We need a powered steering unit for our 24 V ride-on car: motor, gearbox and steering column in one, so a parent can steer by remote while the child sits at the wheel. We'll have it made under contract, 50,000 a year. The motor has to push the tie bar with 3.3 kg (about 32 N) and go lock to lock, 90°, in 1.5 s. The child must be able to overrule it with no more than 5 N m at the wheel. Kids also lean on the wheel, so allow 200 N down the column. The dashboard steadies the column sideways.

The car is fixed. The column leans 30° from upright. The wheel fits a 10 mm round end with a 5 mm cross hole 8 mm from its tip. Four upright M6 bolts hold the unit. Measured square to the column, one pair is 107 mm apart and 25 mm to one side of the column's axis; the other is 97 mm apart and 81 mm to the other side. From the lower faces of those mounts, the column runs 372 mm up to the wheel end. The tie bar's 10 mm eye sits 97 mm further down, 74 mm off the axis on the wide pair's side when driving straight. In that position it needs a pin within 5° of upright, and a washer and split pin hold it on. Leaving out column and lead, stay within 215 mm long, 140 mm across and 145 mm along the column. Everything together under 1 kg.

The receiver supplies 24 V and reverses it; normal steering may draw 18 W. The unit lives outdoors in damp and grit, so keep grit off the gears. EN 62115 applies, so a blocked motor mustn't overheat. Our service people should be able to change a motor without taking the gears out.

---

**A ratio squeezed between push and speed**

Positions below run from the column's axis: x toward the motor, z down the column toward the crank, with z = 0 at the case's joint.

3.3 kg is 32.4 N. At the tie bar's 74 mm that asks 2.4 N m, and 2.7 N m if the eye sits right at the tip of a leaning pin, 84 mm out. Lock to lock in 1.5 s is 60° a second, or 10 rpm.

A small brushed 390 motor gives 10 mN m at 5,000 rpm. I assume that the train passes 65 %. The push then needs at least 2.7 / (0.010 × 0.65) = 415 : 1, and the speed allows at most 5,000 / 10 = 500 : 1. I take 443 : 1, which gives 2.88 N m at 68° a second.

**Getting round the mounting bolts**

| Choice | Option | At the brief's limits | Result |
|---|---|---|---|
| Reduction | Worm and spur, about 40 % efficient | 0.010 × 443 × 0.4 = 1.8 N m | too weak |
| | Three equal spur stages | 7.6 : 1 each; the last wheel has 107 teeth of module 1.25, a pitch radius of 67 mm, and the nearest bolts are 59 mm from the column | hits the bolts |
| | Four spur stages | last wheel 76 mm across | chosen |
| Overload clutch | On the column | 4.2 times the torque, so a spring of about 325 N | too stiff |
| | On the third wheel | 77 N | chosen |
| Crank | Arm fixed to a straight rod | adds a joint between wheel and tie bar | rejected |
| | One bent rod | no joint | chosen |
| Drive into the column | M4 bolt through the gear's tail | 58 MPa on the plastic at 5 N m | rejected |
| | Pin in a separate disc | 14 MPa on average | chosen |

The stages are 10 : 52, 12 : 52, 12 : 56 and 14 : 59, with modules of 0.7, 0.8, 1 and 1.25 as the torque grows. All axes are parallel, so the gears drop in from the front. The train climbs from the motor at the back to the output wheel at the front, and the case steps up with it.

At 5 N m the last mesh carries 5 / 0.0369 = 136 N. Over a 12 mm face, with a form factor of about 3, that is 136 / (12 × 1.25) × 3 = 27 MPa at the tooth root. Damp nylon yields at roughly 40 MPa and acetal at 65 MPa, so a single override at 5 N m doesn't bend the teeth for good. A quite dry clutch, at 8 N m, would bring 43 MPa, too much for the nylon pinion; the cut-out described below must prevent that. The teeth's life under repeated load has still to be worked out and tested.

**Letting the child win**

The wheel turns the tie bar through solid steel, so apart from the tie bar's own resistance the child only has to overcome the gear train. A fuse alone would leave the child fighting a stalled motor until it trips.

The third gear is therefore in two halves with 16 face teeth each, at radii of 12 to 18 mm, with 30° ramps. The spring presses them together with 77 N, rising to 88 N as the wheel backs off 1.25 mm. With grease at a friction of 0.08, lifting starts at 77 × 0.015 × tan 34.6° × 4.21 = 3.4 N m at the column, above the 2.88 N m that the motor gives at its rated torque. The wheel stays in full mesh while it backs off. A collar and an E-clip on the clutch's own shaft hold the spring, so the case doesn't carry its force.

**From gear to tie bar**

The column is 10 mm rod, since wheel and tie bar both fix that size. Two bends, 116° out and 88° back, leave a straight pin that leans 28° from the column, 2° off upright in the car. At 5 N m the plain rod sees 16 × 5,000 / (π × 10³) = 25 MPa in torsion, and the section at the wheel's 5 mm cross hole 5,000 / (π × 10³ / 16 − 5 × 10² / 6) = 44 MPa.

A 3 mm spring pin joins rod and drive disc. The disc's ribs slide into a ring on the output gear. One wide key lets the disc in only one way, so that the lock bolt finds its hole behind the case.

The output gear runs in the front collar and in a rear boss, about 67 mm apart. The rear boss alone locates it along the column, with 0.4 mm of float. When a child leans on the wheel, the load goes from the bolt into the tail, then through circlip and shim to the boss. 200 N puts about 11 MPa on the circlip's groove and 14 MPa on the end of the bolt's slot. It also presses the case halves together and doesn't pull on their screws.

**Damp, grease and draft**

Every mesh pairs acetal with nylon or steel. The large output gear is acetal, as damp would swell nylon into its bearings. The one nylon wheel has its teeth made 0.05 mm smaller all round to leave room for swelling. In the moulded meshes wheel and pinion taper opposite ways by 0.6°, so the flanks lie parallel.

The collar's 0.3 mm running gap alone would let fine sand in to the gears. A ring of soft polyether foam, 2 mm thick, therefore lies behind it, between the output gear's wheel and the front half. The gap there is 0.8 to 1.2 mm with the gear's float, so the foam stays squeezed by at least 2 − 1.2 = 0.8 mm. The push leaves 2.88 − 2.72 = 0.16 N m for its drag. Foam that presses with 10 kPa at most gives 709 mm² × 0.01 MPa = 7.1 N over its whole face, and at an assumed friction of 0.5 that drags with 7.1 × 0.5 × 0.032 = 0.11 N m.

A tongue guards most of the seam but stops beside the drum, where the two walls are stepped. A bead of sealing paste that stays soft closes the seam there.

| Pieces | Material | Process | What it asks of the shape |
|---|---|---|---|
| Case halves | PP | injection moulding | 2.5 mm walls, draft, ear holes without slides |
| Output gear, drive disc | acetal | injection moulding, two slides each | cored backs |
| First cluster, clutch wheel | acetal | injection moulding | webs, bores cored from both ends |
| Second cluster, clutch pinion | PA6 | injection moulding | a thin web or flange, bores cored from both ends |
| Motor pinion | sintered steel | pressing and sintering | straight teeth, no draft |
| Clutch shaft, two gear pins | C10C | cold heading, rolled knurl | round, with a collar on the shaft alone |
| Column | S235 | bending, drilling, e-coating | 15 mm bend radius |
| Heat sink | 6063-T6 | extrusion, sawing, tapping | constant section |
| Clutch spring | spring steel | coiling | closed ends |

At 50,000 a year moulds are justified for all the plastic pieces. Motor, screws, washers, foam ring, clips, spring pin and electrical parts are bought.

**Motor, heat and lead**

At its rated torque the motor gives 5.2 W and draws an estimated 0.35 A, or 8.4 W, which leaves about 3 W of heat. A finned clamp roughly triples the surface of the stretch that it covers. A resettable fuse holds 0.65 A and trips from 1.3 A; I expect about 2 A when stalled. A capacitor bridges the tags. A P-clip takes the pull on the two-core lead, which never crosses a moving joint.

**Putting it together, and changing a motor**

1. Screw the motor, with its pinion on, to the rear half; clamp on the heat sink.
2. Press in the gear pins; add both clusters, the finished clutch and the output gear, with grease; slip the foam ring over the gear's ring.
3. Run sealing paste along the seam where the tongue stops; close the front half with six screws; fit shim and circlip behind.
4. Pin the disc to the column, pass the column through from the front and fit the lock bolt.
5. Solder on the fuse and lead, and screw down the clip.

To change a motor, take off the steering wheel and tie bar and unbolt the unit from the car. Then free the lead, take out the lock bolt, draw out the column and lift off the front half. A driver reaches both motor screws past the wheels. The 8.8 mm pinion leaves through a 10.1 mm hole, and the gears stay on their pins. Before the case is closed again, the seam takes fresh paste.

**Against the brief**

| Target | Verdict |
|---|---|
| 32 N push | To be tested with the collar's seal fitted. I calculate 39 N at mid pin and 34 N at the tip, of which the seal takes an estimated 1.5 N. That leaves next to nothing to spare at the tip, and it rests on the assumed 65 %. If the push falls short there, a spacer on the pin must keep the eye from the tip. |
| 90° in 1.5 s | Not shown yet: 1.33 s at full speed leaves 0.17 s for run-up, which has to be timed under the full push |
| Overruled at 5 N m or less | Missed. For the gear train alone I estimate 4.6 N m well greased, 5.5 at a friction of 0.12 and 8 quite dry; the collar's seal adds 0.1 N m, and a tie bar that resists with 32 N adds 2.4 N m; to be tested. With the eye at the pin's tip it adds 2.7 N m, which leaves the clutch 5 − 2.7 − 0.1 = 2.2 N m, less than the push then asks, so a weaker spring is no cure. A cut-out in the lead must let the starting surge pass but switch the motor off before the clutch slips and keep it off until the parent lets go of the button, and the unpowered gears and the collar's seal must then turn with 2.3 N m at most, to be measured with fresh and with dried-out grease; stiff cold grease may trip it early. Its circuit and its trip current, between 0.35 A at the rated torque and 0.45 A with the clutch slipping, have still to be worked out. |
| 200 N down the column | To be tested, above all at the ears |
| Bolts, wheel end, tie bar | Met; pin 2° off upright when driving straight. At full lock it leans about 21°, which the eye must allow. The eye can slide along the pin as far as the washer. |
| 215 × 140 × 145 mm | Met: 194 × 125 × 128 |
| Under 1 kg | Estimated 800 g, of which the column is 342 g; to be weighed |
| 18 W | Estimated 8.4 W, and 11 W while slipping; to be tested |
| Grit | To be tested in wet grit. The foam ring, squeezed by at least 0.8 mm, closes the way in through the collar's running gap, and sealing paste closes the seam where the tongue stops. The test must also cover the foam's wear and drag, and the rear boss, where only shim and grease cover the running gap. |
| Outdoor damp | Open. The motor and its soldered tags sit outside the case, and the model has no cover for them. A cover over both that still lets the motor's heat out must be added, and a wet test must also show that the swollen nylon wheel turns freely. |
| Blocked motor, EN 62115 | Missed until the cut-out is there, then to be tested. With the linkage blocked the clutch slips at an estimated 0.45 A, which doesn't trip the fuse, so the motor must stand that heat. The cut-out must end this as well. |
| Motor change with gears in place | Met, with the unit out of the car |

The clutch depends on its grease; that is the main weak spot. The lock bolt's slot, which takes up scatter between the holes, can let the column shift about 0.9 mm from its nominal place before the bolt bears. There is no brake or position sensor: gear friction holds the steering, and the car's linkage sets the stops.

The model that follows still lacks the cut-out; that, the tests of cut-out, seal and seam, and the other open points above hold up its release.

design.py (build123d, millimetres) builds the pieces and their assembly, and ends with product, the parts list, where each made piece names the folder of its shop programs. Its other words: bodies: what moves as one, the first standing still; joins: how the copies of a body hold; joints: a tree, each at 0 in the pose drawn; flexible: thin and springy; couples: gears, screws, belts and cables; springs: their two ends; cables: drawn only; order: each copy with the way it comes from, and how far; show: about six seconds of the product at work; stands: false if it is held, hung or bolted down; mounted: what a wall, door or bench holds; part_of: the larger machine; yearly: how many are made in a year; spec: the ratings, loads, sizes and flows of such a product; drives: what moves each axis; tools: tool points with their payload. Part 1 of 2:

FILE: design.py
"""24 V steering gearbox with column for a ride-on car.

Case pieces and gears are built with the column on Z, the seam on Z = 0, +Z toward the crank and +X toward the motor.
"""
from functools import cache
from math import acos, asin, atan2, cos, degrees, hypot, pi, prod, radians, sin, sqrt, tan

from build123d import *


def polar(r, angle, start=(0, 0)):
    return start[0] + r * cos(radians(angle)), start[1] + r * sin(radians(angle))


def both_sides(x, y):
    return [(x, y), (x, -y)]


# Gear train: module, pinion teeth, wheel teeth, the wheel's addendum in modules; 443 : 1 in all
MESH_1, MESH_2, MESH_3, MESH_4 = (0.7, 10, 52, 0.95), (0.8, 12, 52, 1.1), (1, 12, 56, 1.1), (1.25, 14, 59, 1.1)
RATIO = prod(mesh[2] / mesh[1] for mesh in (MESH_1, MESH_2, MESH_3, MESH_4))
PRESSURE_ANGLE, SHIFT, BACKLASH = 20, 0.35, 0.2  # shift and backlash in modules; pinions are shifted outward, wheels inward
PINION_ADDENDUM, TIP_CLEARANCE = 0.95, 0.3
TOOTH_DRAFT = 0.6  # a wheel and its pinion taper opposite ways, so that their flanks lie parallel
SWELL_ROOM = 0.05  # off the teeth of the nylon wheel all round, as it grows in damp air
WEB, RIM, HUB_D, END_FLOAT = 2.4, 2.2, 8, 0.25
MOTOR_PINION_Z = (1.5, 9.5)
FIRST_WHEEL_Z, FIRST_PINION_TOP = (2.5, 8.5), 17.5
SECOND_WHEEL_Z, SECOND_PINION_TOP = (9.5, 16.5), 29
CLUTCH_WHEEL_Z, CLUTCH_PINION_TOP = (19, 28), 44
OUTPUT_WHEEL_Z = (31, 43)
PIN_D, PIN_L, PIN_FOOT = 4, 45, -6.7
KNURL_L = 7  # straight, on the feet of pins and shaft; its crests stand 0.1 proud and bite into the seat
HUB_END = FIRST_WHEEL_Z[0]
BORE_PLAY, PIN_SEAT_PLAY, PIN_PRESS, SEAT_LAND = 0.2, 0.1, 0.04, 2.8


def centres(mesh):
    return mesh[0] * (mesh[1] + mesh[2]) / 2


COLUMN_AT = (0, 0)
CLUTCH_AT = (centres(MESH_4), 0)
SECOND_AT = polar(centres(MESH_3), -18.5, CLUTCH_AT)
FIRST_AT = polar(centres(MESH_2), 62.5, SECOND_AT)
MOTOR_AT = (FIRST_AT[0] + sqrt(centres(MESH_1) ** 2 - FIRST_AT[1] ** 2), 0)
PINS_AT = [FIRST_AT, SECOND_AT]

# Case
WALL, RIB, DRAFT, FINE_DRAFT = 2.5, 1.4, 1.5, 0.6
RAKE = 30  # of the column in the car: ears and nose lean by it
DRUM_R, DRUM_H = 45.3, 46.5
LOBE_R, LOBE_HALF, LOBE_CORNER = 61.5, 39.5, 6
BODY_R, BODY_H = 45.1, 35.5
NOSE_X, NOSE_R, SLOPE_X = 95.5, 37, 101
EDGE_R, INSIDE_R, CREASE_R = 2, 0.8, 12
COLLAR_R, COLLAR_TOP, COLLAR_EDGE = 33.3, 54.5, 0.8
GUARD_R, GUARD_FROM, GUARD_CORNER = 39.3, -6.3, 2.5
LARGE_BOSS_R = 18
SMALL_BOSS_D, SMALL_BOSS_H = 9.5, 5.5
REAR_DRUM_R, REAR_DRUM_H, HUMP_R, HUMP_H = 46.3, 26, 33.5, 19.5
TONGUE, TONGUE_H, TONGUE_PLAY, TONGUE_GAP = 1.1, 2, 0.15, (-29, 30)
POST_D, POST_H, POSTS_AT = 5.5, 25, both_sides(MOTOR_AT[0], 25.5)
POST_HOLE_D = 2.4

# Case screws: place, well diameter, height of the head's seat
SCREW_D, SCREW_L, SCREW_PILOT, SCREW_CLEAR, SCREW_BOSS_D = 3.5, 16, 2.8, 3.9, 7.6
LOBE_WELLS = (both_sides(-42.8, 28.2), 9.2, WALL)
MIDDLE_WELLS = (both_sides(34.5, 34.3), 8.2, WALL)
NOSE_WELLS = (both_sides(115.7, 15.8), 9, 23.5)
WELLS = (LOBE_WELLS, MIDDLE_WELLS, NOSE_WELLS)
WELL_WALL, WELL_EDGE = 1.5, 0.6

# Ears: middle along the case, height of the hole, height of the gusset
EARS = ((-25, 53.5, 52.5), (81, 48.5, 47))
EAR_R, EAR_OVER_HOLE = 13.6, 9
EAR_HOLE_L, EAR_HOLE_W = 8, 6.6  # oval and square to the ear, for an M6 bolt with ISO 7089 washers
EAR_T, EAR_GAP, EAR_RAMP = 4.4, 0.3, (-9, 8)  # along the column; where the leaning stretch begins and ends
PAD_D, PAD_X, PAD_H = 13.4, 3.2, 1.2  # round the leaf's hole: it bears on the ear, and stands out behind as a seat
GUSSET_T, GUSSET_AHEAD, GUSSET_CORNER, GUSSET_EDGE = 2, 6, 5, 0.5
AXIS_HEIGHT = EARS[0][1] + EAR_OVER_HOLE

# Output gear, pale ring and drive disc
RING_R, RING_TOP, RING_FLOOR, RING_EDGE = 30.2, 65.5, 52, 1.2
FLUTES, FLUTE_ROOT_R, FLUTE_HALF_ANGLE, FLUTE_EDGE = 16, 27.3, 6.5, 2
DISC_R, DISC_RIB_R, DISC_RIB_D, DISC_KEY_ANGLE, DISC_PLAY = 24.7, 27.2, 5, 30, 0.2
DISC_FACE, DISC_WALL, DISC_EDGE, DISC_BLEND, DISC_HUB_D = 68.7, 1.8, 0.5, 0.8, 14.2
DISC_HOLE_D, DISC_HOLE_X, DISC_STEP_X, DISC_STEP = 14, 16.5, 24.3, 0.7
GROOVE_W, GROOVE_L = 9, 45
KEY_D, KEY_L, KEY_Z = 3, 24, 59.7  # spring pin ISO 8752
HUB_R, TAIL_SHOULDER, TAIL_END, TAIL_FLOAT = 10.5, -9, -45, 0.2
REAR_BEARING_END, BOLT_Z, BOLT_D, BOLT_L, BOLT_SEAT, BOLT_SPOT_D = -28, -38, 4, 20, 7, 9
BOLT_SLOT = 1.4  # along the column: it takes up the scatter between pin and bolt
JOURNAL_PLAY = 0.3
SEAL_BORE, SEAL_D, SEAL_FREE = 61, 68, 2  # a soft foam ring that keeps grit from the collar's running gap off the gears
SEAL_FITTED = DRUM_H - WALL - OUTPUT_WHEEL_Z[1]  # squeezed between the output wheel and the front half

# Thrust bearing: the tail's shoulder takes a pull on the column, and a shim and circlip behind the rear boss take a push
TAIL_D, TAIL_PLAY, SHIM_D, SHIM_T = 17, 0.1, 24, 1  # DIN 988
CIRCLIP_GROOVE, CIRCLIP_SLOT, CIRCLIP_T = 16.2, 1.1, 1  # DIN 471: the groove's diameter and width, and the ring's thickness
CIRCLIP_B, CIRCLIP_LUG, CIRCLIP_WIDE, CIRCLIP_GAP, CIRCLIP_HOLE = 2.3, 3.8, 3.4, 3.3, 1.7  # its back, its lugs, their gap and their holes
SHIM_Z = REAR_BEARING_END - TAIL_FLOAT - SHIM_T
CIRCLIP_Z = SHIM_Z - CIRCLIP_T
TAIL_R = (TAIL_D - TAIL_PLAY) / 2 + (TAIL_SHOULDER - SHIM_Z) * tan(radians(FINE_DRAFT))  # at the shoulder

# Column
COLUMN_D, COLUMN_PLAY, COLUMN_BACK, COLUMN_FRONT = 10, 0.3, 362, 77
BEND_R, BEND_1, CRANK_ARM, BEND_2, CRANK_PIN = 15, 116, 24, 88, 45
WHEEL_HOLE_D, WHEEL_HOLE_IN, TIP_HOLE_D, TIP_HOLE_IN, COLUMN_CHAMFER = 5, 8, 3.5, 5, 1
TIP_SINK_D = 5.5  # the split pin's hole is countersunk
BOLT_HOLE_D = 4.2
LOCK = 45  # degrees each way

# Slip clutch, which turns on a fixed shaft
SHAFT_D, SHAFT_COLLAR_D, SHAFT_COLLAR_T = 6, 11, 1.8
SHAFT_NECK_D = 5.7  # wheel and pinion pass over its knurl
SHAFT_FOOT, SHAFT_TOP = -25.5, COLLAR_TOP - WALL - 2 * END_FLOAT
SHAFT_SEAT = SHAFT_FOOT + KNURL_L + 2
DETENTS, DETENT_R, DETENT_RAMP = 16, (12, 18), 30  # a ring of face teeth on each half; the ramp's angle holds at their mean radius
DETENT_Z, DETENT_ROOT, DETENT_CREST = 26.75, 0.75, 0.45  # their middle plane, their roots' distance from it, and the height that is rounded
FLANGE_R, FLANGE_Z, CLUTCH_FLOOR = 19, DETENT_Z + DETENT_ROOT, DETENT_Z - DETENT_ROOT
BORE_LAND = 14  # parallel, so that the pinion doesn't tip and the wheel slides without cocking
GREASE_FLUTES, GREASE_FLUTE_D = 7, 2.4
CLUTCH_HUB_D, CLUTCH_HUB_END, HUB_RECESS = 11.7, 8, 1
WASHER_BORE, WASHER_D, WASHER_T = 6.4, 12, 1.6  # ISO 7089 M6
CLIP_GROOVE_D, CLIP_D, CLIP_T = 5, 11, 0.7  # DIN 6799
SPRING_D, SPRING_WIRE, SPRING_COILS, SPRING_FITTED, SPRING_FREE = 11, 1.5, 7, 18.5, 27.5  # 77 N as fitted, 88 N over the crests
SPRING_FOOT = CLUTCH_HUB_END - WASHER_T - SPRING_FITTED
CLIP_FOOT = SPRING_FOOT - WASHER_T - CLIP_T

# Motor, 390 frame
MOTOR_D, MOTOR_L, MOTOR_CAP, MOTOR_FACE = 27.7, 48, 5.5, -5.5
MOTOR_TORQUE, MOTOR_RPM, EFFICIENCY = 0.01, 5000, 0.65  # N m at that speed, and the share of it that the train passes
MOTOR_SHAFT_D, MOTOR_PILOT_D, MOTOR_PILOT_H, PINION_PRESS = 2.3, 10, 2, 0.02
MOTOR_SCREW_D, MOTOR_SCREW_L, MOTOR_SCREW_R, MOTOR_SCREW_ANGLE = 2.5, 6, 8, 60  # a driver reaches both past the wheels
MOTOR_HOLES = [polar(MOTOR_SCREW_R, MOTOR_SCREW_ANGLE + turn) for turn in (0, 180)]
MOTOR_SCREWS_AT = [(MOTOR_AT[0] + x, MOTOR_AT[1] + y) for x, y in MOTOR_HOLES]
TAG_X, TAG_L, TAG_W, TAG_T = 9.5, 5, 2.8, 0.4
MOTOR_END = MOTOR_FACE - MOTOR_L
FLUX_D, FLUX_Z, FLUX_GAP = 28.9, (-47.5, -11), 7
SOCKET_H, SOCKET_WALL, SOCKET_FLOOR = 4, 2.2, 2.8
WAVE_BORE, WAVE_D, WAVE_T = 2.7, 6, 0.5  # DIN 137, captive on the motor's screws

# Heat sink
SINK_Z, SINK_WALL, SINK_R = (-50, -26.5), 1.1, 22.3
FIN_T, FIN_FIRST, FIN_PITCH, SHORT_FIN_R = 1, 40, 20, 19
LUG_GAP, LUG_T, CLAMP_X, CLAMP_D, CLAMP_CLEAR, CLAMP_L = 7.6, 3.2, 18.8, 3, 3.4, 14

# Lead
LEAD_D, CORE_D = 4.2, 1.6  # two cores of 0.5 mm2
FUSE_L, FUSE_W, FUSE_T, FUSE_Y = 9, 8.5, 3.7, 10.8  # a disc of 7.9 x 3.1 in its sleeve
SOLDER_Z = MOTOR_END - TAG_L + 1  # where fuse and lead meet the tags
LEAD_FORK = (MOTOR_AT[0] - 21, 4.5, SOLDER_Z)
GRIP_AT, GRIP_Z = (82, -3), -30  # the P-clip that takes the lead's pull off the tags
GRIP_D, GRIP_W, GRIP_T, GRIP_GAP, GRIP_HOLE_D, GRIP_HOLE_X, GRIP_END, GRIP_SCREW_L = 4, 10, 1.2, 0.2, 4.4, 10, 15, 13
GRIP_SCREW_AT = (GRIP_AT[0] - GRIP_HOLE_X, GRIP_AT[1])
LEAD_Z = GRIP_Z - GRIP_T - GRIP_D / 2
PLUG_SIZE, PLUG_AT = (20, 11, 7), (30, 62)


def slope(angle):
    return tan(radians(angle))


def posts(places, d, z0, z1, angle=FINE_DRAFT):
    """Round bosses or holes, d across at z0, narrowing toward z1."""
    with BuildPart() as one:
        with BuildSketch(Plane.XZ):
            with BuildLine():
                Polyline((0, z0), (d / 2, z0), (d / 2 - abs(z1 - z0) * slope(angle), z1), (0, z1), close=True)
            make_face()
        revolve(axis=Axis.Z)
    return [Pos(*at) * one.part.solid() for at in places]


def turned(*profile):
    """A body of revolution about Z from (radius, z) corners."""
    with BuildPart() as body:
        with BuildSketch(Plane.XZ):
            with BuildLine():
                Polyline(*profile, close=True)
            make_face()
        revolve(axis=Axis.Z)
    return body.part


def drafted(sketch, z0, z1, angle=FINE_DRAFT):
    """The outline at z0, narrowing toward z1."""
    with BuildPart() as body:
        with BuildSketch(Plane.XY.offset(z0)):
            add(sketch)
        extrude(amount=z1 - z0)
        draft(body.faces().filter_by(Plane.XY, reverse=True), Plane((0, 0, z0), z_dir=(0, 0, z1 - z0)), angle)
    return body.part


def eased(shape, radius):
    with BuildPart() as body:
        add(shape)
        fillet(body.faces().sort_by(Axis.Z)[-1].edges(), radius)
    return body.part


def rib(a, b, z0, z1, width=RIB):
    with BuildSketch() as line:
        with Locations(((a[0] + b[0]) / 2, (a[1] + b[1]) / 2)):
            Rectangle(hypot(b[0] - a[0], b[1] - a[1]), width, rotation=degrees(atan2(b[1] - a[1], b[0] - a[0])))
    return drafted(line.sketch, z0, z1)


def lead_ins(places, d, z, way, size=0.4):
    """Chamfers at the mouths of bores that run from z along way."""
    return posts(places, d + 2 * size + 0.2, z - 0.1 * way, z + (size + 0.1) * way, 45)


def pin_seat(at, d, mouth, floor):
    """A blind seat: parallel at its floor, with draft and a lead-in toward its mouth."""
    way = 1 if mouth > floor else -1
    land = floor + way * SEAT_LAND
    wide = d / 2 + abs(mouth - land) * slope(FINE_DRAFT)
    return Pos(*at) * turned((0, floor), (d / 2, floor), (d / 2, land), (wide, mouth - 0.4 * way), (wide + 0.4, mouth), (0, mouth))


def running_bore(d, z0, z1, land=0):
    """The bore of a gear on a pin of d: two core pins meet at its middle, and have draft beyond a parallel land."""
    r, middle = (d + BORE_PLAY) / 2, (z0 + z1) / 2
    mouth = r + (z1 - z0 - land) / 2 * slope(FINE_DRAFT)
    waist = [(r, z) for z in sorted({middle - land / 2, middle + land / 2})]
    return turned((0, z0), (mouth + 0.3, z0), (mouth, z0 + 0.3), *waist, (mouth, z1 - 0.3), (mouth + 0.3, z1), (0, z1))


def pear(r0, x1, r1):
    """Two circles, on the column and at x1, joined by tangents."""
    lean = degrees(acos((r0 - r1) / x1))
    with BuildSketch() as outline:
        with BuildLine():
            ThreePointArc(polar(r0, lean), (-r0, 0), polar(r0, -lean))
            Line(polar(r0, -lean), polar(r1, -lean, (x1, 0)))
            ThreePointArc(polar(r1, -lean, (x1, 0)), (x1 + r1, 0), polar(r1, lean, (x1, 0)))
            Line(polar(r1, lean, (x1, 0)), polar(r0, lean))
        make_face()
    return outline.sketch


def lobe_outline(inset):
    with BuildSketch() as outline:
        Circle(LOBE_R - inset)
        Rectangle(2 * LOBE_R, 2 * (LOBE_HALF - inset), align=(Align.MAX, Align.CENTER), mode=Mode.INTERSECT)
        fillet([v for v in outline.vertices() if v.X < -1 and abs(v.Y) > 1], LOBE_CORNER - inset)
    return outline.sketch


def seam_outline(inset=0):
    with BuildSketch() as outline:
        Circle(DRUM_R - inset)
        add(lobe_outline(inset))
        add(pear(BODY_R - inset, NOSE_X, NOSE_R - inset))
    return outline.sketch


def wall_height(x):
    """Half the height of the front half's seam at x."""
    lean = (BODY_R - NOSE_R) / NOSE_X
    return (BODY_R - lean * x) / sqrt(1 - lean ** 2) if x > 0 else max(LOBE_HALF, sqrt(DRUM_R ** 2 - x ** 2))


def drum(r, foot, height, inset):
    """The round drum with its lobe."""
    way = 1 if height > 0 else -1
    with BuildPart() as body:
        add(posts([COLUMN_AT], 2 * (r - inset), foot, height - way * inset, DRAFT))
        add(drafted(lobe_outline(inset), foot, height - way * inset, DRAFT))
        fillet(body.faces().sort_by(Axis.Z)[-1 if way > 0 else 0].edges(), max(EDGE_R - inset, INSIDE_R))
    return body.part


@cache
def front_form(inset=0):
    """The front half as a solid; inset by the wall, it is the room inside."""
    with BuildPart() as gear_room:
        add(drafted(pear(BODY_R - inset, NOSE_X, NOSE_R - inset), 0, BODY_H - inset, DRAFT))
        split(bisect_by=Plane((SLOPE_X, 0, BODY_H), z_dir=(sin(radians(RAKE)), 0, cos(radians(RAKE)))).offset(-inset), keep=Keep.BOTTOM)
        fillet(gear_room.edges().filter_by(Axis.Y), CREASE_R - inset)
        rim = gear_room.edges().filter_by(lambda e: e.bounding_box().min.Z > 1).filter_by(Axis.Y, reverse=True)
        fillet(rim, max(EDGE_R - inset, INSIDE_R))
    with BuildSketch() as guard:
        Circle(GUARD_R - inset)
        with Locations((GUARD_FROM + inset, 0)):
            Rectangle(2 * GUARD_R, 2 * GUARD_R, align=(Align.MIN, Align.CENTER), mode=Mode.INTERSECT)
        fillet(guard.vertices().group_by(Axis.X)[0], max(GUARD_CORNER - inset, 0.8))
    foot, top = DRUM_H - WALL - 0.5, COLLAR_TOP - inset
    with BuildPart() as collar:
        for boss in (drafted(guard.sketch, foot, top, DRAFT), *posts([CLUTCH_AT], 2 * (LARGE_BOSS_R - inset), BODY_H - WALL - 0.5, top, DRAFT)):
            add(boss if inset else eased(boss, COLLAR_EDGE))
        if inset:
            add(posts([COLUMN_AT], 2 * (COLLAR_R - WALL + inset - 0.3), top + 1, DRUM_H - inset, DRAFT), mode=Mode.SUBTRACT)
        else:
            add(eased(posts([COLUMN_AT], 2 * COLLAR_R, foot, top, DRAFT), COLLAR_EDGE))
    with BuildPart() as form:
        add(drum(DRUM_R, 0, DRUM_H, inset))
        add(gear_room.part)
        add(collar.part)
    return form.part


@cache
def rear_form(inset=0):
    """Drum and hump of the rear half."""
    foot = 0 if inset else -WALL
    with BuildPart() as hump:
        add(drafted(pear(REAR_DRUM_R - 0.2 - inset, CLUTCH_AT[0], HUMP_R - inset), foot, inset - HUMP_H, DRAFT))
        fillet(hump.faces().sort_by(Axis.Z)[0].edges(), max(EDGE_R - inset, INSIDE_R))
    with BuildPart() as form:
        add(drum(REAR_DRUM_R, foot, -REAR_DRUM_H, inset))
        add(hump.part)
    return form.part


def under_ramp(x, lift):
    """All that lies behind the leaning joint face of the ear at x, raised by lift."""
    start, end = EAR_RAMP
    top = lift + (end - start) * slope(RAKE)
    with BuildPart() as ramp:
        with BuildSketch(Plane.XZ):
            with BuildLine():
                Polyline((x - 20, -10), (x + 20, -10), (x + 20, top), (x + end, top), (x + start, lift), (x - 20, lift), close=True)
            make_face()
        extrude(amount=-2 * AXIS_HEIGHT)
    return ramp.part


def ear_plane(x, hole, lift=EAR_T):
    """The ear's leaning joint face raised by lift, which as a rule is its front; the origin lies on the bolt's axis."""
    front = Plane((x, hole, EAR_T - EAR_RAMP[0] * slope(RAKE)), x_dir=(cos(radians(RAKE)), 0, sin(radians(RAKE))), z_dir=(-sin(radians(RAKE)), 0, cos(radians(RAKE))))
    return front.offset((lift - EAR_T) * cos(radians(RAKE)))


def ear_hole(x, hole, back, front):
    """The bolt's hole between two lifts."""
    with BuildPart() as way:
        with BuildSketch(ear_plane(x, hole, back)):
            SlotOverall(EAR_HOLE_L, EAR_HOLE_W)
        extrude(amount=(front - back) * cos(radians(RAKE)))
    return way.part


def leaf_pad(x, hole):
    """The pad through which the bolt clamps ear and leaf as one solid stack"""
    with BuildPart() as pad:
        add(posts([(x + PAD_X, hole)], PAD_D, 11, -WALL, -1))
        add(under_ramp(x, 0), mode=Mode.INTERSECT)
        split(bisect_by=ear_plane(x, hole, -WALL - PAD_H), keep=Keep.TOP)
    return pad.part


def arch(x, hole, foot):
    with BuildSketch() as outline:
        centre = hole + EAR_OVER_HOLE - EAR_R
        with BuildLine():
            Polyline((x - EAR_R, centre), (x - EAR_R, foot), (x + EAR_R, foot), (x + EAR_R, centre))
            ThreePointArc((x + EAR_R, centre), (x, centre + EAR_R), (x - EAR_R, centre))
        make_face()
    return outline.sketch


def gusset(x, foot, top, length):
    """A plate along the column, with round edges and a round corner at its front."""
    with BuildPart() as plate:
        with BuildSketch(Plane.YZ.offset(x)) as side:
            with BuildLine():
                Polyline((foot, 0), (top, 0), (top - length * slope(1), length), (foot, length), close=True)
            make_face()
            fillet(side.vertices().group_by(Axis.Y)[-1].sort_by(Axis.X)[-1], GUSSET_CORNER)
        extrude(amount=GUSSET_T, both=True)
        add(rib((x, foot - 1), (x, top + 1), 0, length + 1, GUSSET_T + 0.4), mode=Mode.INTERSECT)
        fillet(plate.edges().filter_by(Axis.X, reverse=True).filter_by(lambda e: e.center().Y > foot + 0.1 and e.center().Z > 0.1), GUSSET_EDGE)
    return plate.part


@cache
def ear_block(x, hole, gusset_top):
    """An upper ear with its gussets, solid back to the seam."""
    foot, side = min(wall_height(x - EAR_R), wall_height(x + EAR_R)) - 1.5, EAR_R - GUSSET_T / 2
    rise = (EAR_RAMP[1] - EAR_RAMP[0]) * slope(RAKE)
    with BuildPart() as ear:
        add(drafted(arch(x, hole, foot), 0, rise + EAR_T + 1, 1))
        add(under_ramp(x, EAR_T), mode=Mode.INTERSECT)
        add(gusset(x - side, foot, gusset_top, EAR_T + GUSSET_AHEAD))
        add(gusset(x + side, foot, gusset_top, rise + EAR_T + GUSSET_AHEAD))
    return ear.part


def ear_relief(x, hole, gusset_top):
    """The pocket behind an ear, which takes the rear half's leaf."""
    inner = x + EAR_R - GUSSET_T - 0.2
    along = [x + EAR_RAMP[0] - 1, x + 1, (2 * x + EAR_R) / 2, inner]
    with BuildSketch() as pocket:
        with BuildLine():
            Polyline(*[(u, wall_height(u) + 0.25) for u in along], (inner, gusset_top - 0.4), (x + 18, gusset_top - 0.4), (x + 18, hole + 12), (along[0], hole + 12), close=True)
        make_face()
    with BuildPart() as relief:
        add(drafted(pocket.sketch, 0, 11, 1))
        add(under_ramp(x, 0), mode=Mode.INTERSECT)
        with BuildSketch(Plane.YZ.offset(inner - 1)):
            with Locations((gusset_top - 0.2 - GUSSET_CORNER, GUSSET_CORNER)):
                Rectangle(GUSSET_CORNER + 1, GUSSET_CORNER + 1, align=(Align.MIN, Align.MAX))
                Circle(GUSSET_CORNER, mode=Mode.SUBTRACT)
        extrude(amount=GUSSET_T + 3)
    return relief.part


@cache
def leaf_block(x, hole, gusset_top):
    """The rear half's leaf of an upper ear, solid back to the plate."""
    inner, step = x + EAR_R - GUSSET_T - 0.6, x + EAR_RAMP[0] - 1.5
    clear = max(wall_height(step), wall_height(inner), sqrt(REAR_DRUM_R ** 2 - inner ** 2) if inner < 0 else 0) + 0.8
    with BuildSketch() as outline:
        add(arch(x, hole, wall_height(x - EAR_R) - 1.5))
        with Locations((step, clear)):
            Rectangle(40, 20, align=(Align.MIN, Align.MAX), mode=Mode.SUBTRACT)
        with Locations((inner, hole)):
            Rectangle(10, 40, align=(Align.MIN, Align.CENTER), mode=Mode.SUBTRACT)
    with BuildPart() as leaf:
        add(drafted(outline.sketch, -WALL, 11, 1))
        add(under_ramp(x, -EAR_GAP), mode=Mode.INTERSECT)
    return leaf.part


def above_and_below(shape):
    return [shape, mirror(shape, Plane.XZ, mode=Mode.PRIVATE)]


def tongue(play):
    """The rear half's locating tongue; with play, the rebate that takes it"""
    with BuildPart() as ring:
        with BuildSketch():
            add(lobe_outline(WALL - TONGUE - play))
            add(pear(BODY_R - WALL + TONGUE + play, NOSE_X, NOSE_R - WALL + TONGUE + play))
            add(seam_outline(WALL + (1 if play else 0)), mode=Mode.SUBTRACT)
            with Locations((sum(TONGUE_GAP) / 2, 0)):
                Rectangle(TONGUE_GAP[1] - TONGUE_GAP[0] - 2 * play, 4 * DRUM_R, mode=Mode.SUBTRACT)
        extrude(amount=TONGUE_H + play)
    return ring.part


def small_boss():
    """The cap over a gear pin, blended into the face."""
    r, top = SMALL_BOSS_D / 2, BODY_H + SMALL_BOSS_H
    with BuildPart() as boss:
        with BuildSketch(Plane.XZ) as section:
            with BuildLine():
                Polyline((0, BODY_H - 1), (r + 2, BODY_H - 1), (r + 2, BODY_H), (r, BODY_H), (r - SMALL_BOSS_H * slope(3), top), (0, top), close=True)
            make_face()
            fillet([v for v in section.vertices() if 1 < v.X < r + 1], 0.9)
        revolve(axis=Axis.Z)
    return boss.part


def is_mouth(edge, wells):
    """Whether the edge is the rim of one of these screw wells."""
    places, d, seat = wells
    points = [edge @ share for share in (0, 0.3, 0.6, 1)]
    return edge.geom_type != GeomType.LINE and any(all(abs(hypot(p.X - x, p.Y - y) - d / 2) < 0.2 and p.Z > seat + 0.1 for p in points) for x, y in places)


def make_front_half():
    floor, seat_top = BODY_H - WALL, COLLAR_TOP - WALL
    shaft_seat = CLUTCH_PINION_TOP + SHAFT_COLLAR_T + 2 * END_FLOAT
    pin_seats = ((FIRST_AT, FIRST_PINION_TOP + END_FLOAT), (SECOND_AT, SECOND_PINION_TOP + END_FLOAT))
    with BuildPart() as fittings:  # bosses and ribs inside
        for places, d, seat in WELLS:
            add(posts(places, d + 2 * WELL_WALL, DRUM_H, seat - WALL))
        for x, y in LOBE_WELLS[0]:
            add(rib((x, y), (1.3 * x, 1.3 * y), DRUM_H, DRUM_H / 2, 7.4))
        for x, y in MIDDLE_WELLS[0]:
            add(rib((x, y), (x, 1.4 * y), DRUM_H, 1.5 * TONGUE_H, 7))
        for at, z in pin_seats:
            add(posts([at], HUB_D + 0.5, floor + 1, z))
            add(rib(at, (at[0], 5 * at[1]), floor + 1, floor - 3))
        add(rib(FIRST_AT, SECOND_AT, floor + 1, floor - 3))
        add(posts([CLUTCH_AT], SHAFT_COLLAR_D, seat_top + 1, shaft_seat))
        add(front_form(WALL / 2), mode=Mode.INTERSECT)
    with BuildPart() as half:
        add(front_form())
        for ear in EARS:
            with BuildPart(mode=Mode.PRIVATE) as one:
                add(ear_block(*ear))
                add(ear_relief(*ear), mode=Mode.SUBTRACT)
                add(ear_hole(*ear[:2], -1, EAR_T + 1), mode=Mode.SUBTRACT)
            add(above_and_below(one.part))
        add(front_form(WALL), mode=Mode.SUBTRACT)
        add(fittings.part)
        add(tongue(TONGUE_PLAY), mode=Mode.SUBTRACT)
        with Locations(*PINS_AT):
            add(small_boss())
        add(posts([COLUMN_AT], 2 * (RING_R + JOURNAL_PLAY), DRUM_H - WALL - 1, COLLAR_TOP + 1), mode=Mode.SUBTRACT)
        add(lead_ins([COLUMN_AT], 2 * (RING_R + JOURNAL_PLAY), DRUM_H - WALL, 1), mode=Mode.SUBTRACT)
        for places, d, seat in WELLS:
            add(posts(places, d, DRUM_H + 0.5 if places is LOBE_WELLS[0] else BODY_H + 0.5, seat), mode=Mode.SUBTRACT)
            add(posts(places, SCREW_CLEAR, seat + 1, seat - WALL - 1, 0), mode=Mode.SUBTRACT)
        fillet([edge for edge in half.edges() if any(is_mouth(edge, wells) for wells in WELLS)], WELL_EDGE)
        for at, z in pin_seats:
            add(pin_seat(at, PIN_D + PIN_SEAT_PLAY, z, PIN_FOOT + PIN_L + 2 * END_FLOAT), mode=Mode.SUBTRACT)
        add(pin_seat(CLUTCH_AT, SHAFT_D + PIN_SEAT_PLAY, shaft_seat, seat_top), mode=Mode.SUBTRACT)
    return half.part


def make_rear_half():
    floor, bearing = WALL - REAR_DRUM_H, TAIL_SHOULDER - TAIL_FLOAT
    bearing_d = 2 * TAIL_R + JOURNAL_PLAY
    with BuildPart() as fittings:  # bosses and ribs inside
        add(posts(LOBE_WELLS[0], SCREW_BOSS_D + 0.4, floor - 1, 0))
        add(posts(MIDDLE_WELLS[0], SCREW_BOSS_D, floor - 1, 0))
        for x, y in LOBE_WELLS[0]:
            add(rib((x, y), (x, 1.5 * y), floor - 1, -WALL))
        add(posts([CLUTCH_AT], SHAFT_COLLAR_D - 0.5, floor - 1, SHAFT_SEAT))
        add(posts([SECOND_AT], HUB_D + 1, floor - 1, 0))
        for angle in range(30, 360, 60):
            add(rib(COLUMN_AT, polar(LOBE_R + 2, angle), floor - 1, bearing - 0.5))
        add(rear_form(WALL / 2), mode=Mode.INTERSECT)
    with BuildPart() as half:
        with BuildSketch():
            Circle(REAR_DRUM_R)
            add(lobe_outline(0))
            add(pear(BODY_R, NOSE_X, NOSE_R))
        extrude(amount=-WALL)
        add(rear_form())
        add(posts([CLUTCH_AT], SHAFT_COLLAR_D + 0.5, 1 - HUMP_H, SHAFT_FOOT - WALL, DRAFT))
        for ear in EARS:
            with BuildPart(mode=Mode.PRIVATE) as one:
                add(leaf_block(*ear))
                add(under_ramp(ear[0], -WALL), mode=Mode.SUBTRACT)
                add(leaf_pad(*ear[:2]))
                add(ear_hole(*ear[:2], -WALL - PAD_H - 1, 1), mode=Mode.SUBTRACT)
            add(above_and_below(one.part))
        add(rear_form(WALL), mode=Mode.SUBTRACT)
        add(fittings.part)
        add(tongue(0))
        # Bearing of the output gear, and seats of shaft and pins
        add(posts([COLUMN_AT], bearing_d + 2 * WALL, floor - 1, bearing))
        add(posts([COLUMN_AT], bearing_d + 2 * WALL, floor - 1, REAR_BEARING_END))
        add(posts([COLUMN_AT], bearing_d, bearing, REAR_BEARING_END), mode=Mode.SUBTRACT)
        add(lead_ins([COLUMN_AT], bearing_d, bearing, -1), mode=Mode.SUBTRACT)
        add(pin_seat(CLUTCH_AT, SHAFT_NECK_D - PIN_PRESS, SHAFT_SEAT, SHAFT_FOOT), mode=Mode.SUBTRACT)
        add(posts(PINS_AT, HUB_D + 0.2, -1, HUB_END - END_FLOAT))
        add(posts(PINS_AT, HUB_D + 0.2, -1, PIN_FOOT - 2))
        add([pin_seat(at, PIN_D - PIN_PRESS, HUB_END - END_FLOAT, PIN_FOOT) for at in PINS_AT], mode=Mode.SUBTRACT)
        # Motor seat with its ribs
        for end in (*POSTS_AT, (CLUTCH_AT[0] + HUMP_R - WALL / 2, 0)):
            add(rib(MOTOR_AT, end, -1, MOTOR_FACE - SOCKET_H + 0.5, SOCKET_WALL - 0.4))
        for x, y in POSTS_AT:
            add(rib((x - POST_D, y), (x + POST_D, y), -1, MOTOR_FACE - SOCKET_H + 1, SOCKET_WALL - 0.4))
        add(posts([MOTOR_AT], MOTOR_D + 2 * SOCKET_WALL + 0.6, -1, MOTOR_FACE - SOCKET_H, DRAFT))
        add(posts([MOTOR_AT], MOTOR_D + 0.5, MOTOR_FACE - SOCKET_H, MOTOR_FACE, 1), mode=Mode.SUBTRACT)
        add(posts([MOTOR_AT], MOTOR_D - 1.5, 0, MOTOR_FACE + SOCKET_FLOOR, DRAFT), mode=Mode.SUBTRACT)
        add(posts([MOTOR_AT], MOTOR_PILOT_D + 0.1, 0, MOTOR_FACE, 0), mode=Mode.SUBTRACT)
        add(lead_ins([MOTOR_AT], MOTOR_PILOT_D + 0.1, MOTOR_FACE, 1, 0.3), mode=Mode.SUBTRACT)
        add(posts(MOTOR_SCREWS_AT, MOTOR_SCREW_D + 0.3, 0, MOTOR_FACE, 0), mode=Mode.SUBTRACT)
        # Posts beside the motor
        add(posts(POSTS_AT, POST_D + 0.3, -1, -POST_H))
        add(posts(POSTS_AT, POST_HOLE_D, -POST_H, -POST_H / 2 - 1), mode=Mode.SUBTRACT)
        add(posts(POSTS_AT, POST_HOLE_D + 0.2, 0, 1 - POST_H / 2), mode=Mode.SUBTRACT)
        # Screw bosses
        add(posts([GRIP_SCREW_AT], SCREW_BOSS_D + 0.2, 1 - HUMP_H, GRIP_Z))
        add(posts([GRIP_SCREW_AT], SCREW_PILOT, GRIP_Z, 0.7 - HUMP_H), mode=Mode.SUBTRACT)
        add(lead_ins([GRIP_SCREW_AT], SCREW_PILOT, GRIP_Z, 1, 0.5), mode=Mode.SUBTRACT)
        add(posts(NOSE_WELLS[0], SCREW_BOSS_D, -1, NOSE_WELLS[2] - WALL))
        for places, _, seat in WELLS:
            add(posts(places, SCREW_PILOT, seat - WALL, min(seat - SCREW_L - 3, 0)), mode=Mode.SUBTRACT)
            add(lead_ins(places, SCREW_PILOT, seat - WALL, -1, 0.5), mode=Mode.SUBTRACT)
        add(posts(LOBE_WELLS[0], SCREW_PILOT + 1.4, -REAR_DRUM_H, LOBE_WELLS[2] - SCREW_L - 2), mode=Mode.SUBTRACT)
    return half.part


def gear_sizes(mesh, pinion):
    """Module, teeth, shift and root radius."""
    module, teeth, shift = mesh[0], mesh[1 if pinion else 2], SHIFT if pinion else -SHIFT
    dedendum = (mesh[3] if pinion else PINION_ADDENDUM) + TIP_CLEARANCE
    return module, teeth, shift, module * (teeth / 2 + shift - dedendum)


def tooth_outline(mesh, pinion, thin=0.0):
    """Involute teeth with round roots, one of them on +X; thin comes off all round."""
    module, teeth, shift, root = gear_sizes(mesh, pinion)
    pitch, angle = module * teeth / 2, radians(PRESSURE_ANGLE)
    base, tip = pitch * cos(angle), pitch + module * ((PINION_ADDENDUM if pinion else mesh[3]) + shift) - thin
    foot = max(base, root + 0.3 * module)

    def half_tooth(r):
        roll = acos(min(base / r, 1))
        return degrees((pi / 2 + 2 * shift * tan(angle)) / teeth + tan(angle) - angle - tan(roll) + roll - BACKLASH * module / 4 / pitch - thin / base)

    radii = [foot + (tip - foot) * share for share in (0, 0.15, 0.4, 0.7, 1)]
    edges = []
    for k in range(teeth):
        at, step = 360 * k / teeth, 360 / teeth
        up, down = [polar(r, at - half_tooth(r)) for r in radii], [polar(r, at + half_tooth(r)) for r in radii[::-1]]
        edges += [
            Edge.make_spline([Vector(p) for p in up], parameters=[0, 0.15, 0.4, 0.7, 1]),
            Edge.make_three_point_arc(up[-1], polar(tip, at), down[0]),
            Edge.make_spline([Vector(p) for p in down], parameters=[0, 0.3, 0.6, 0.85, 1]),
            Edge.make_three_point_arc(down[-1], polar(root - thin, at + step / 2), polar(foot, at + step - half_tooth(foot))),
        ]
    return Face(Wire(edges))


def toothed(mesh, pinion, z0, z1, wheel_z=None, thin=0):
    """A solid gear from z0 to z1, with draft toward z1 and its true thickness at the middle of the mesh's wheel. The sintered pinion and its wheel have no draft."""
    with BuildPart() as gear:
        if mesh == MESH_1:
            extrude(Pos(0, 0, z0) * tooth_outline(mesh, pinion, thin), amount=z1 - z0, dir=(0, 0, 1))
        else:
            middle, taper = sum(wheel_z or (z0, z1)) / 2, slope(TOOTH_DRAFT if z1 > z0 else -TOOTH_DRAFT)
            loft([Pos(0, 0, z) * tooth_outline(mesh, pinion, thin + (z - middle) * taper) for z in (z0, z1)], ruled=True)
    return gear.part


def dish(r, mouth, floor):
    """A round pocket with draft and a radius at its floor."""
    with BuildPart() as pocket:
        add(posts([COLUMN_AT], 2 * r, mouth, floor, DRAFT))
        fillet(pocket.faces().sort_by(Axis.Z)[-1 if floor > mouth else 0].edges(), INSIDE_R)
    return pocket.part


def cluster(wheel, pinion, wheel_z, top, next_wheel_z, thin=0):
    """A wheel with its web in the middle, and the next pinion on it"""
    rim, middle = gear_sizes(wheel, False)[3] - RIM, sum(wheel_z) / 2
    with BuildPart() as gear:
        add(toothed(wheel, False, wheel_z[1], wheel_z[0], thin=thin))
        add(dish(rim, wheel_z[0], middle - WEB / 2), mode=Mode.SUBTRACT)
        add(dish(rim, wheel_z[1], middle + WEB / 2), mode=Mode.SUBTRACT)
        add(posts([COLUMN_AT], HUB_D + 0.3, middle, HUB_END))
        add(toothed(pinion, True, middle + WEB / 2, top, next_wheel_z))
        add(running_bore(PIN_D, HUB_END, top), mode=Mode.SUBTRACT)
    return gear.part


def make_first_cluster():
    return cluster(MESH_1, MESH_2, FIRST_WHEEL_Z, FIRST_PINION_TOP, SECOND_WHEEL_Z)


def make_second_cluster():
    return cluster(MESH_2, MESH_3, SECOND_WHEEL_Z, SECOND_PINION_TOP, CLUTCH_WHEEL_Z, SWELL_ROOM)


def make_motor_pinion():
    with BuildPart() as pinion:
        add(toothed(MESH_1, True, *MOTOR_PINION_Z))
        add(posts([COLUMN_AT], MOTOR_SHAFT_D - PINION_PRESS, *MOTOR_PINION_Z, 0), mode=Mode.SUBTRACT)
        add(lead_ins([COLUMN_AT], MOTOR_SHAFT_D - PINION_PRESS, MOTOR_PINION_Z[0], 1, 0.3), mode=Mode.SUBTRACT)
    return pinion.part


def detents(way):
    """A ring of face teeth with round crests, pointing up (1) or down (-1). Every line of a flank aims at the axis, so the flanks bear along their whole length as they ride up."""
    spread = slope(90 / DETENTS)
    apex = sum(DETENT_R) / 2 * spread * slope(DETENT_RAMP)

    def flank(r, side, height):
        return side * r * spread * (1 - height / apex), DETENT_Z + way * height

    with BuildPart() as tooth:
        for r in DETENT_R:
            with BuildSketch(Plane.YZ.offset(r)):
                with BuildLine():
                    left, right = ([flank(r, side, height) for height in (-DETENT_ROOT, apex - DETENT_CREST)] for side in (-1, 1))
                    Polyline(*left[::-1], *right)
                    Bezier(right[1], flank(r, 0, apex), left[1])
                make_face()
        loft(ruled=True)
    return [Rot(0, 0, 360 * (k + (way > 0) / 2) / DETENTS) * tooth.part for k in range(DETENTS)]


def make_clutch_pinion():
    with BuildPart() as pinion:
        add(posts([COLUMN_AT], 2 * FLANGE_R, FLANGE_Z, FLANGE_Z + WALL, DRAFT))
        add(toothed(MESH_4, True, FLANGE_Z + WALL, CLUTCH_PINION_TOP, OUTPUT_WHEEL_Z))
        add(detents(-1))
        add(posts([COLUMN_AT], CLUTCH_HUB_D + 0.8, FLANGE_Z, FLANGE_Z + HUB_RECESS, DRAFT), mode=Mode.SUBTRACT)
        add(running_bore(SHAFT_D, FLANGE_Z + HUB_RECESS, CLUTCH_PINION_TOP, BORE_LAND), mode=Mode.SUBTRACT)
        flutes = [polar(SHAFT_D / 2 + 0.9, 360 * (k + 0.5) / GREASE_FLUTES) for k in range(GREASE_FLUTES)]
        add(posts(flutes, GREASE_FLUTE_D, CLUTCH_PINION_TOP, FLANGE_Z + WALL), mode=Mode.SUBTRACT)  # they hold grease, and thin the hub
    return pinion.part


def make_clutch_wheel():
    back, front = CLUTCH_WHEEL_Z
    rim, under = gear_sizes(MESH_3, False)[3] - RIM, CLUTCH_FLOOR - WALL
    with BuildPart() as wheel:
        add(toothed(MESH_3, False, front, back))
        add(dish(rim, back, under), mode=Mode.SUBTRACT)
        add(dish(rim, front, CLUTCH_FLOOR), mode=Mode.SUBTRACT)
        add(posts([COLUMN_AT], CLUTCH_HUB_D, under, CLUTCH_HUB_END))
        add(posts([COLUMN_AT], CLUTCH_HUB_D, CLUTCH_FLOOR, front))
        for angle in range(30, 360, 60):
            add(rib(polar(SHAFT_D - 1, angle), polar(rim + 0.5, angle), under, back + 1.5))
        add(detents(1))
        add(running_bore(SHAFT_D, CLUTCH_HUB_END, front, BORE_LAND), mode=Mode.SUBTRACT)
    return wheel.part


def shaft_profile():
    r, collar, z, t = SHAFT_D / 2, SHAFT_COLLAR_D / 2, CLUTCH_PINION_TOP, SHAFT_COLLAR_T
    neck = SHAFT_NECK_D / 2
    return [(0, SHAFT_FOOT), (neck - 0.5, SHAFT_FOOT), (neck, SHAFT_FOOT + 0.5), (neck, SHAFT_SEAT + 0.4), (r, SHAFT_SEAT + 0.8),
            (r, z - 0.2), (r + 0.2, z), (collar - 0.3, z), (collar, z + 0.3), (collar, z + t - 0.3),
            (collar - 0.3, z + t), (r + 0.2, z + t), (r, z + t + 0.2), (r, SHAFT_TOP - 0.5), (r - 0.5, SHAFT_TOP), (0, SHAFT_TOP)]


def make_clutch_shaft():
    with BuildPart() as shaft:
        add(turned(*shaft_profile()))
        with BuildSketch(Plane.XY.offset(CLIP_FOOT)):
            Circle(SHAFT_D)
            Circle(CLIP_GROOVE_D / 2, mode=Mode.SUBTRACT)
        extrude(amount=CLIP_T + 0.05, mode=Mode.SUBTRACT)
    return shaft.part


def sleeve(bore, d, length):
    with BuildPart() as ring:
        with BuildSketch():
            Circle(d / 2)
            Circle(bore / 2, mode=Mode.SUBTRACT)
        extrude(amount=length)
    return ring.part


def make_clutch_spring():
    return sleeve(SPRING_D - 2 * SPRING_WIRE, SPRING_D, SPRING_FITTED)


def make_thrust_washer():
    return sleeve(WASHER_BORE, WASHER_D, WASHER_T)


def make_e_clip():
    with BuildPart() as clip:
        add(sleeve(CLIP_GROOVE_D, CLIP_D, CLIP_T))
        Box(CLIP_D, 0.82 * CLIP_GROOVE_D, 3 * CLIP_T, align=(Align.MIN, Align.CENTER, Align.CENTER), mode=Mode.SUBTRACT)
    return clip.part


def disc_outline(play=0.0):
    """Thirteen round ribs and one wide key; with play, the socket in the ring."""
    step, r = 360 / FLUTES, DISC_RIB_R - DISC_RIB_D / 2
    end = DISC_KEY_ANGLE - degrees(DISC_RIB_D / 2 / r)
    key = Edge.make_three_point_arc(polar(r, -end), (r, 0), polar(r, end))
    with BuildSketch() as outline:
        Circle(DISC_R + play)
        with PolarLocations(r, FLUTES - 3, 2 * step, step * (FLUTES - 3)):
            Circle(DISC_RIB_D / 2 + play)
        SlotArc(key, DISC_RIB_D + 2 * play)
        fillet([v for v in outline.vertices() if hypot(v.X, v.Y) < DISC_R + play + 0.5], DISC_BLEND - play)
    return outline.sketch


def flute_outline():
    """The ring's outside: a flute between each two ribs of the disc."""
    step, crest = 360 / FLUTES, RING_R - 0.3
    flutes = [step * (k + 0.5) for k in range(1, FLUTES - 1)]
    with BuildSketch() as outline:
        with BuildLine():
            for at, following in zip(flutes, flutes[1:] + [flutes[0] + 360]):
                Polyline(polar(crest, at - FLUTE_HALF_ANGLE), polar(FLUTE_ROOT_R, at), polar(crest, at + FLUTE_HALF_ANGLE))
                ThreePointArc(polar(crest, at + FLUTE_HALF_ANGLE), polar(crest, (at + following) / 2), polar(crest, following - FLUTE_HALF_ANGLE))
        make_face()
        fillet(outline.vertices(), FLUTE_EDGE)
    return outline.sketch


def key_core():
    """The disc's hole for the spring pin, which widens outward from the column"""
    r, wide = KEY_D / 2, KEY_D / 2 + AXIS_HEIGHT * slope(FINE_DRAFT)
    core = turned((0, -AXIS_HEIGHT), (wide, -AXIS_HEIGHT), (r, 0), (wide, AXIS_HEIGHT), (0, AXIS_HEIGHT))
    return Pos(0, 0, KEY_Z) * Rot(90, 0, 0) * core


def bolt_core():
    """The tail's slot for the lock bolt, with a flat seat at each end"""
    with BuildPart() as core:
        for d, start in ((BOLT_HOLE_D, 0), (BOLT_SPOT_D, BOLT_SEAT)):
            for side in (1, -1):
                with BuildSketch(Plane.XZ.offset(side * start)):
                    with Locations((0, BOLT_Z)):
                        SlotCenterToCenter(BOLT_SLOT, d, rotation=90)
                extrude(amount=side * (AXIS_HEIGHT - start))
    return core.part


def make_output_gear():
    back, front = OUTPUT_WHEEL_Z
    rim, under = gear_sizes(MESH_4, False)[3] - RIM - 0.4, RING_FLOOR - WALL
    bore = COLUMN_D + COLUMN_PLAY
    with BuildPart() as gear:
        add(toothed(MESH_4, False, front, back))
        add(posts([COLUMN_AT], 2 * RING_R, front, RING_FLOOR))
        add(eased(drafted(flute_outline(), RING_FLOOR, RING_TOP), RING_EDGE))
        add(drafted(disc_outline(DISC_PLAY), RING_TOP, RING_FLOOR), mode=Mode.SUBTRACT)
        # Cored back, hub and tail
        add(dish(rim, back, front - WALL), mode=Mode.SUBTRACT)
        add(dish(RING_R - WALL, front - WALL, under), mode=Mode.SUBTRACT)
        add(posts([COLUMN_AT], 2 * HUB_R + 1.4, under, TAIL_SHOULDER))
        add(posts([COLUMN_AT], 2 * TAIL_R, TAIL_SHOULDER, TAIL_END))
        chamfer(gear.faces().sort_by(Axis.Z)[0].edges(), 0.5)
        with Locations((0, 0, CIRCLIP_Z)):
            add(sleeve(CIRCLIP_GROOVE, SHIM_D, CIRCLIP_SLOT), mode=Mode.SUBTRACT)
        for angle in range(0, 360, 60):
            add(rib(polar(HUB_R - 1, angle), polar(RING_R - 1.5, angle), under + 1, front - WALL + 0.5))
        add(turned((0, RING_FLOOR), (HUB_R - WALL + 0.7, RING_FLOOR), (HUB_R - WALL, TAIL_SHOULDER + 2 * WALL), (bore / 2 + 0.4, TAIL_SHOULDER + 0.5), (bore / 2, TAIL_END), (0, TAIL_END)), mode=Mode.SUBTRACT)
        add(bolt_core(), mode=Mode.SUBTRACT)
    return gear.part


def make_shim_ring():
    return sleeve(TAIL_D + 0.06, SHIM_D, SHIM_T)

def make_circlip_ring():
    inner = CIRCLIP_GROOVE / 2  # it sits on the groove's floor
    across = CIRCLIP_GAP / 2 + CIRCLIP_WIDE / 2  # from the middle to a plier hole
    with BuildPart() as ring:
        with BuildSketch() as flat:
            with Locations((0, 0.2 * CIRCLIP_B)):
                Circle(inner + 0.8 * CIRCLIP_B)  # off centre: the ring thins towards its lugs
            with Locations((-across, -0.6 * inner), (across, -0.6 * inner)):
                Rectangle(CIRCLIP_WIDE, inner + CIRCLIP_LUG, align=(Align.CENTER, Align.MAX))
            Circle(inner + CIRCLIP_LUG, mode=Mode.INTERSECT)
            Circle(inner, mode=Mode.SUBTRACT)
            Rectangle(CIRCLIP_GAP, inner + 2 * CIRCLIP_LUG, align=(Align.CENTER, Align.MAX), mode=Mode.SUBTRACT)
            fillet(flat.vertices(), 0.15 * CIRCLIP_B)
            down = sqrt((inner + CIRCLIP_LUG - CIRCLIP_HOLE) ** 2 - across**2)
            with Locations((-across, -down), (across, -down)):
                Circle(CIRCLIP_HOLE / 2, mode=Mode.SUBTRACT)  # for the pliers
        extrude(amount=CIRCLIP_T)
    return ring.part


def make_collar_seal():
    return sleeve(SEAL_BORE, SEAL_D, SEAL_FITTED)


def make_drive_disc():
    back, under = RING_FLOOR, DISC_FACE - WALL
    bore, hole_at = COLUMN_D + COLUMN_PLAY, (DISC_HOLE_X, 0)
    with BuildPart() as groove:
        with BuildSketch(Plane.XZ):
            with Locations((0, DISC_FACE + 0.3)):
                Circle(GROOVE_W / 2)
        extrude(amount=GROOVE_L / 2, both=True)
        add(rib((0, -GROOVE_L / 2), (0, GROOVE_L / 2), DISC_FACE, DISC_FACE - GROOVE_W, GROOVE_W + 2), mode=Mode.INTERSECT)
        add(eased(posts([COLUMN_AT], DISC_HUB_D + 0.3, DISC_FACE - GROOVE_W, DISC_FACE, 1), DISC_EDGE), mode=Mode.SUBTRACT)  # the hub stands in it
    with BuildPart() as room:  # cored from the back
        add(posts([COLUMN_AT], 2 * (DISC_R - DISC_WALL), back, under))
        add(posts([COLUMN_AT], DISC_HUB_D, under, back), mode=Mode.SUBTRACT)
        add(posts([hole_at], DISC_HOLE_D + 2 * DISC_WALL + 0.3, under, back), mode=Mode.SUBTRACT)
        add(rib((0, -DISC_R), (0, DISC_R), under, KEY_Z - KEY_D / 2 - DISC_WALL, KEY_D + 2 * DISC_WALL), mode=Mode.SUBTRACT)
        add(rib((0, -DISC_R), (0, DISC_R), under, under - 2.5, GROOVE_W + 2), mode=Mode.SUBTRACT)
        add(rib(COLUMN_AT, (-DISC_R, 0), under, back + 3), mode=Mode.SUBTRACT)
        add(rib(COLUMN_AT, hole_at, under, back, 7.4), mode=Mode.SUBTRACT)
    with BuildPart() as disc:
        add(eased(drafted(disc_outline(), DISC_FACE, back), DISC_EDGE))
        add(room.part, mode=Mode.SUBTRACT)
        add(groove.part, mode=Mode.SUBTRACT)
        with Locations((DISC_STEP_X, 0, DISC_FACE)):
            Box(10, 2 * DISC_R, 2 * DISC_STEP, align=(Align.MIN, Align.CENTER, Align.CENTER), mode=Mode.SUBTRACT)
        add(posts([hole_at], DISC_HOLE_D, DISC_FACE, back), mode=Mode.SUBTRACT)
        add(posts([COLUMN_AT], bore + 0.3, DISC_FACE, back), mode=Mode.SUBTRACT)
        add(key_core(), mode=Mode.SUBTRACT)
    return disc.part


def column_path():
    elbow = polar(BEND_R, BEND_1, (-BEND_R, COLUMN_FRONT))
    knee = polar(CRANK_ARM, 90 + BEND_1, elbow)
    with BuildLine(Plane.XZ) as path:
        Line((0, -COLUMN_BACK), (0, COLUMN_FRONT))
        JernArc((0, COLUMN_FRONT), (0, 1), BEND_R, BEND_1)
        Line(elbow, knee)
        JernArc(knee, polar(1, 90 + BEND_1), BEND_R, -BEND_2)
        PolarLine(polar(BEND_R, 180 + BEND_1 - BEND_2, polar(BEND_R, BEND_1, knee)), CRANK_PIN, 90 + BEND_1 - BEND_2)
    return path.wire()


def crank_point(back):
    """A point on the crank pin's axis, so far from its tip."""
    path = column_path()
    return path @ 1 - (path % 1) * back


def make_column():
    with BuildPart() as column:
        with BuildSketch(Plane.XY.offset(-COLUMN_BACK)):
            Circle(COLUMN_D / 2)
        sweep(path=column_path())
        chamfer([face.edge() for face in column.faces().filter_by(GeomType.PLANE)], COLUMN_CHAMFER)
        tip = crank_point(TIP_HOLE_IN)
        with BuildSketch(Plane.XZ):
            for at, d in (((0, WHEEL_HOLE_IN - COLUMN_BACK), WHEEL_HOLE_D), ((0, BOLT_Z), BOLT_HOLE_D), ((0, KEY_Z), KEY_D), ((tip.X, tip.Z), TIP_HOLE_D)):
                with Locations(at):
                    Circle(d / 2)
        extrude(amount=COLUMN_D, both=True, mode=Mode.SUBTRACT)
        with Locations(Plane((tip.X, COLUMN_D / 2, tip.Z), z_dir=(0, 1, 0))):
            CounterSinkHole(TIP_HOLE_D / 2, TIP_SINK_D / 2, COLUMN_D / 2, 90)
    return column.part


def sink_section():
    r = FLUX_D / 2
    with BuildSketch() as section:
        Circle(r + SINK_WALL)
        for angle in range(FIN_FIRST, 361 - FIN_FIRST, FIN_PITCH):
            tip = SHORT_FIN_R if angle in (FIN_FIRST, 360 - FIN_FIRST) else SINK_R  # the short fins clear the screwdriver
            with Locations(polar((r + tip) / 2, angle)):
                SlotOverall(tip - r, FIN_T, rotation=angle)
        with Locations(*both_sides((r - 2 + SINK_R) / 2, (LUG_GAP + LUG_T) / 2)):
            RectangleRounded(SINK_R - r + 2, LUG_T, 0.4)
        Circle(r, mode=Mode.SUBTRACT)
        Rectangle(2 * SINK_R, LUG_GAP, align=(Align.MIN, Align.CENTER), mode=Mode.SUBTRACT)
    return section.sketch


def make_heat_sink():
    with BuildPart() as sink:
        with BuildSketch(Plane.XY.offset(SINK_Z[0])):
            add(sink_section())
        extrude(amount=SINK_Z[1] - SINK_Z[0])
        for d, way in ((CLAMP_D, -1), (CLAMP_CLEAR, 1)):
            with BuildSketch(Plane.XZ):
                with Locations((CLAMP_X, sum(SINK_Z) / 2)):
                    Circle(d / 2)
            extrude(amount=way * (LUG_GAP / 2 + LUG_T), mode=Mode.SUBTRACT)
    return sink.part


def make_motor():
    with BuildPart() as motor:
        add(posts([COLUMN_AT], MOTOR_D, 0, MOTOR_CAP - MOTOR_L, 0))
        fillet(motor.faces().sort_by(Axis.Z)[-1].edges(), 0.9)
        add(posts([COLUMN_AT], MOTOR_D - 1, MOTOR_CAP - MOTOR_L, -MOTOR_L, 0))  # end cap
        add(posts([COLUMN_AT], MOTOR_PILOT_D, -MOTOR_L - 2.5, MOTOR_PILOT_H, 0))  # both bushes
        add(posts([COLUMN_AT], MOTOR_SHAFT_D + 0.04, -3, MOTOR_PILOT_H, 0), mode=Mode.SUBTRACT)
        add(posts(MOTOR_HOLES, MOTOR_SCREW_D, 0, -4, 0), mode=Mode.SUBTRACT)
        with Locations((-TAG_X, 0, -MOTOR_L), (TAG_X, 0, -MOTOR_L)):
            Box(TAG_T, TAG_W, TAG_L, align=(Align.CENTER, Align.CENTER, Align.MAX))
    return motor.part


def make_motor_shaft():
    with BuildPart() as shaft:
        add(posts([COLUMN_AT], MOTOR_SHAFT_D, -2.9, MOTOR_PINION_Z[1] - MOTOR_FACE, 0))
        chamfer(shaft.edges().group_by(Axis.Z)[-1], 0.2)
    return shaft.part


def make_flux_ring():
    with BuildPart() as ring:
        add(sleeve(MOTOR_D, FLUX_D, FLUX_Z[1] - FLUX_Z[0]))
        Box(FLUX_D, FLUX_GAP, 4 * MOTOR_L, align=(Align.MIN, Align.CENTER, Align.CENTER), mode=Mode.SUBTRACT)
    return ring.part


def pan_screw(d, length, head_d, head_h, point):
    """A pan head screw with a cross recess."""
    with BuildPart() as screw:
        with BuildSketch(Plane.XZ):
            with BuildLine():
                tip = 0.1 * d if point > d / 2 else d / 2 - point
                Polyline((0.3 * head_d, head_h), (0, head_h), (0, -length), (tip, -length), (d / 2, point - length), (d / 2, 0), (head_d / 2, 0), (head_d / 2, 0.45 * head_h))
                TangentArc((head_d / 2, 0.45 * head_h), (0.3 * head_d, head_h), tangent=(0, 1))
            make_face()
        revolve(axis=Axis.Z)
        for plane in (Plane.XZ, Plane.YZ):
            with BuildSketch(plane):
                with Locations((0, head_h)):
                    Trapezoid(0.56 * head_d, 0.6 * head_h, 52, rotation=180, align=(Align.CENTER, Align.MIN))
            extrude(amount=0.06 * head_d, both=True, mode=Mode.SUBTRACT)
    return screw.part


def make_case_screw():
    return pan_screw(SCREW_D, SCREW_L, 6.6, 2.9, 2.8)


def make_motor_screw():
    return pan_screw(MOTOR_SCREW_D, MOTOR_SCREW_L, 5, 2.1, 0.3)


def make_wave_washer():
    return sleeve(WAVE_BORE, WAVE_D, WAVE_T)


def make_clip_screw():
    return pan_screw(SCREW_D, GRIP_SCREW_L, 6.6, 2.9, 2.8)


def make_clamp_screw():
    return pan_screw(CLAMP_D, CLAMP_L, 5.6, 2.4, 0.36)


def make_lock_bolt():
    return pan_screw(BOLT_D, BOLT_L, 8, 3.1, 0.48)


def make_lock_nut():
    with BuildPart() as nut:
        with BuildSketch():
            RegularPolygon(3.5, 6, major_radius=False)
        extrude(amount=3.2)
        add(posts([COLUMN_AT], 6.6, 3.2, 5, 15))
        add(posts([COLUMN_AT], BOLT_D, 0, 5, 0), mode=Mode.SUBTRACT)
    return nut.part
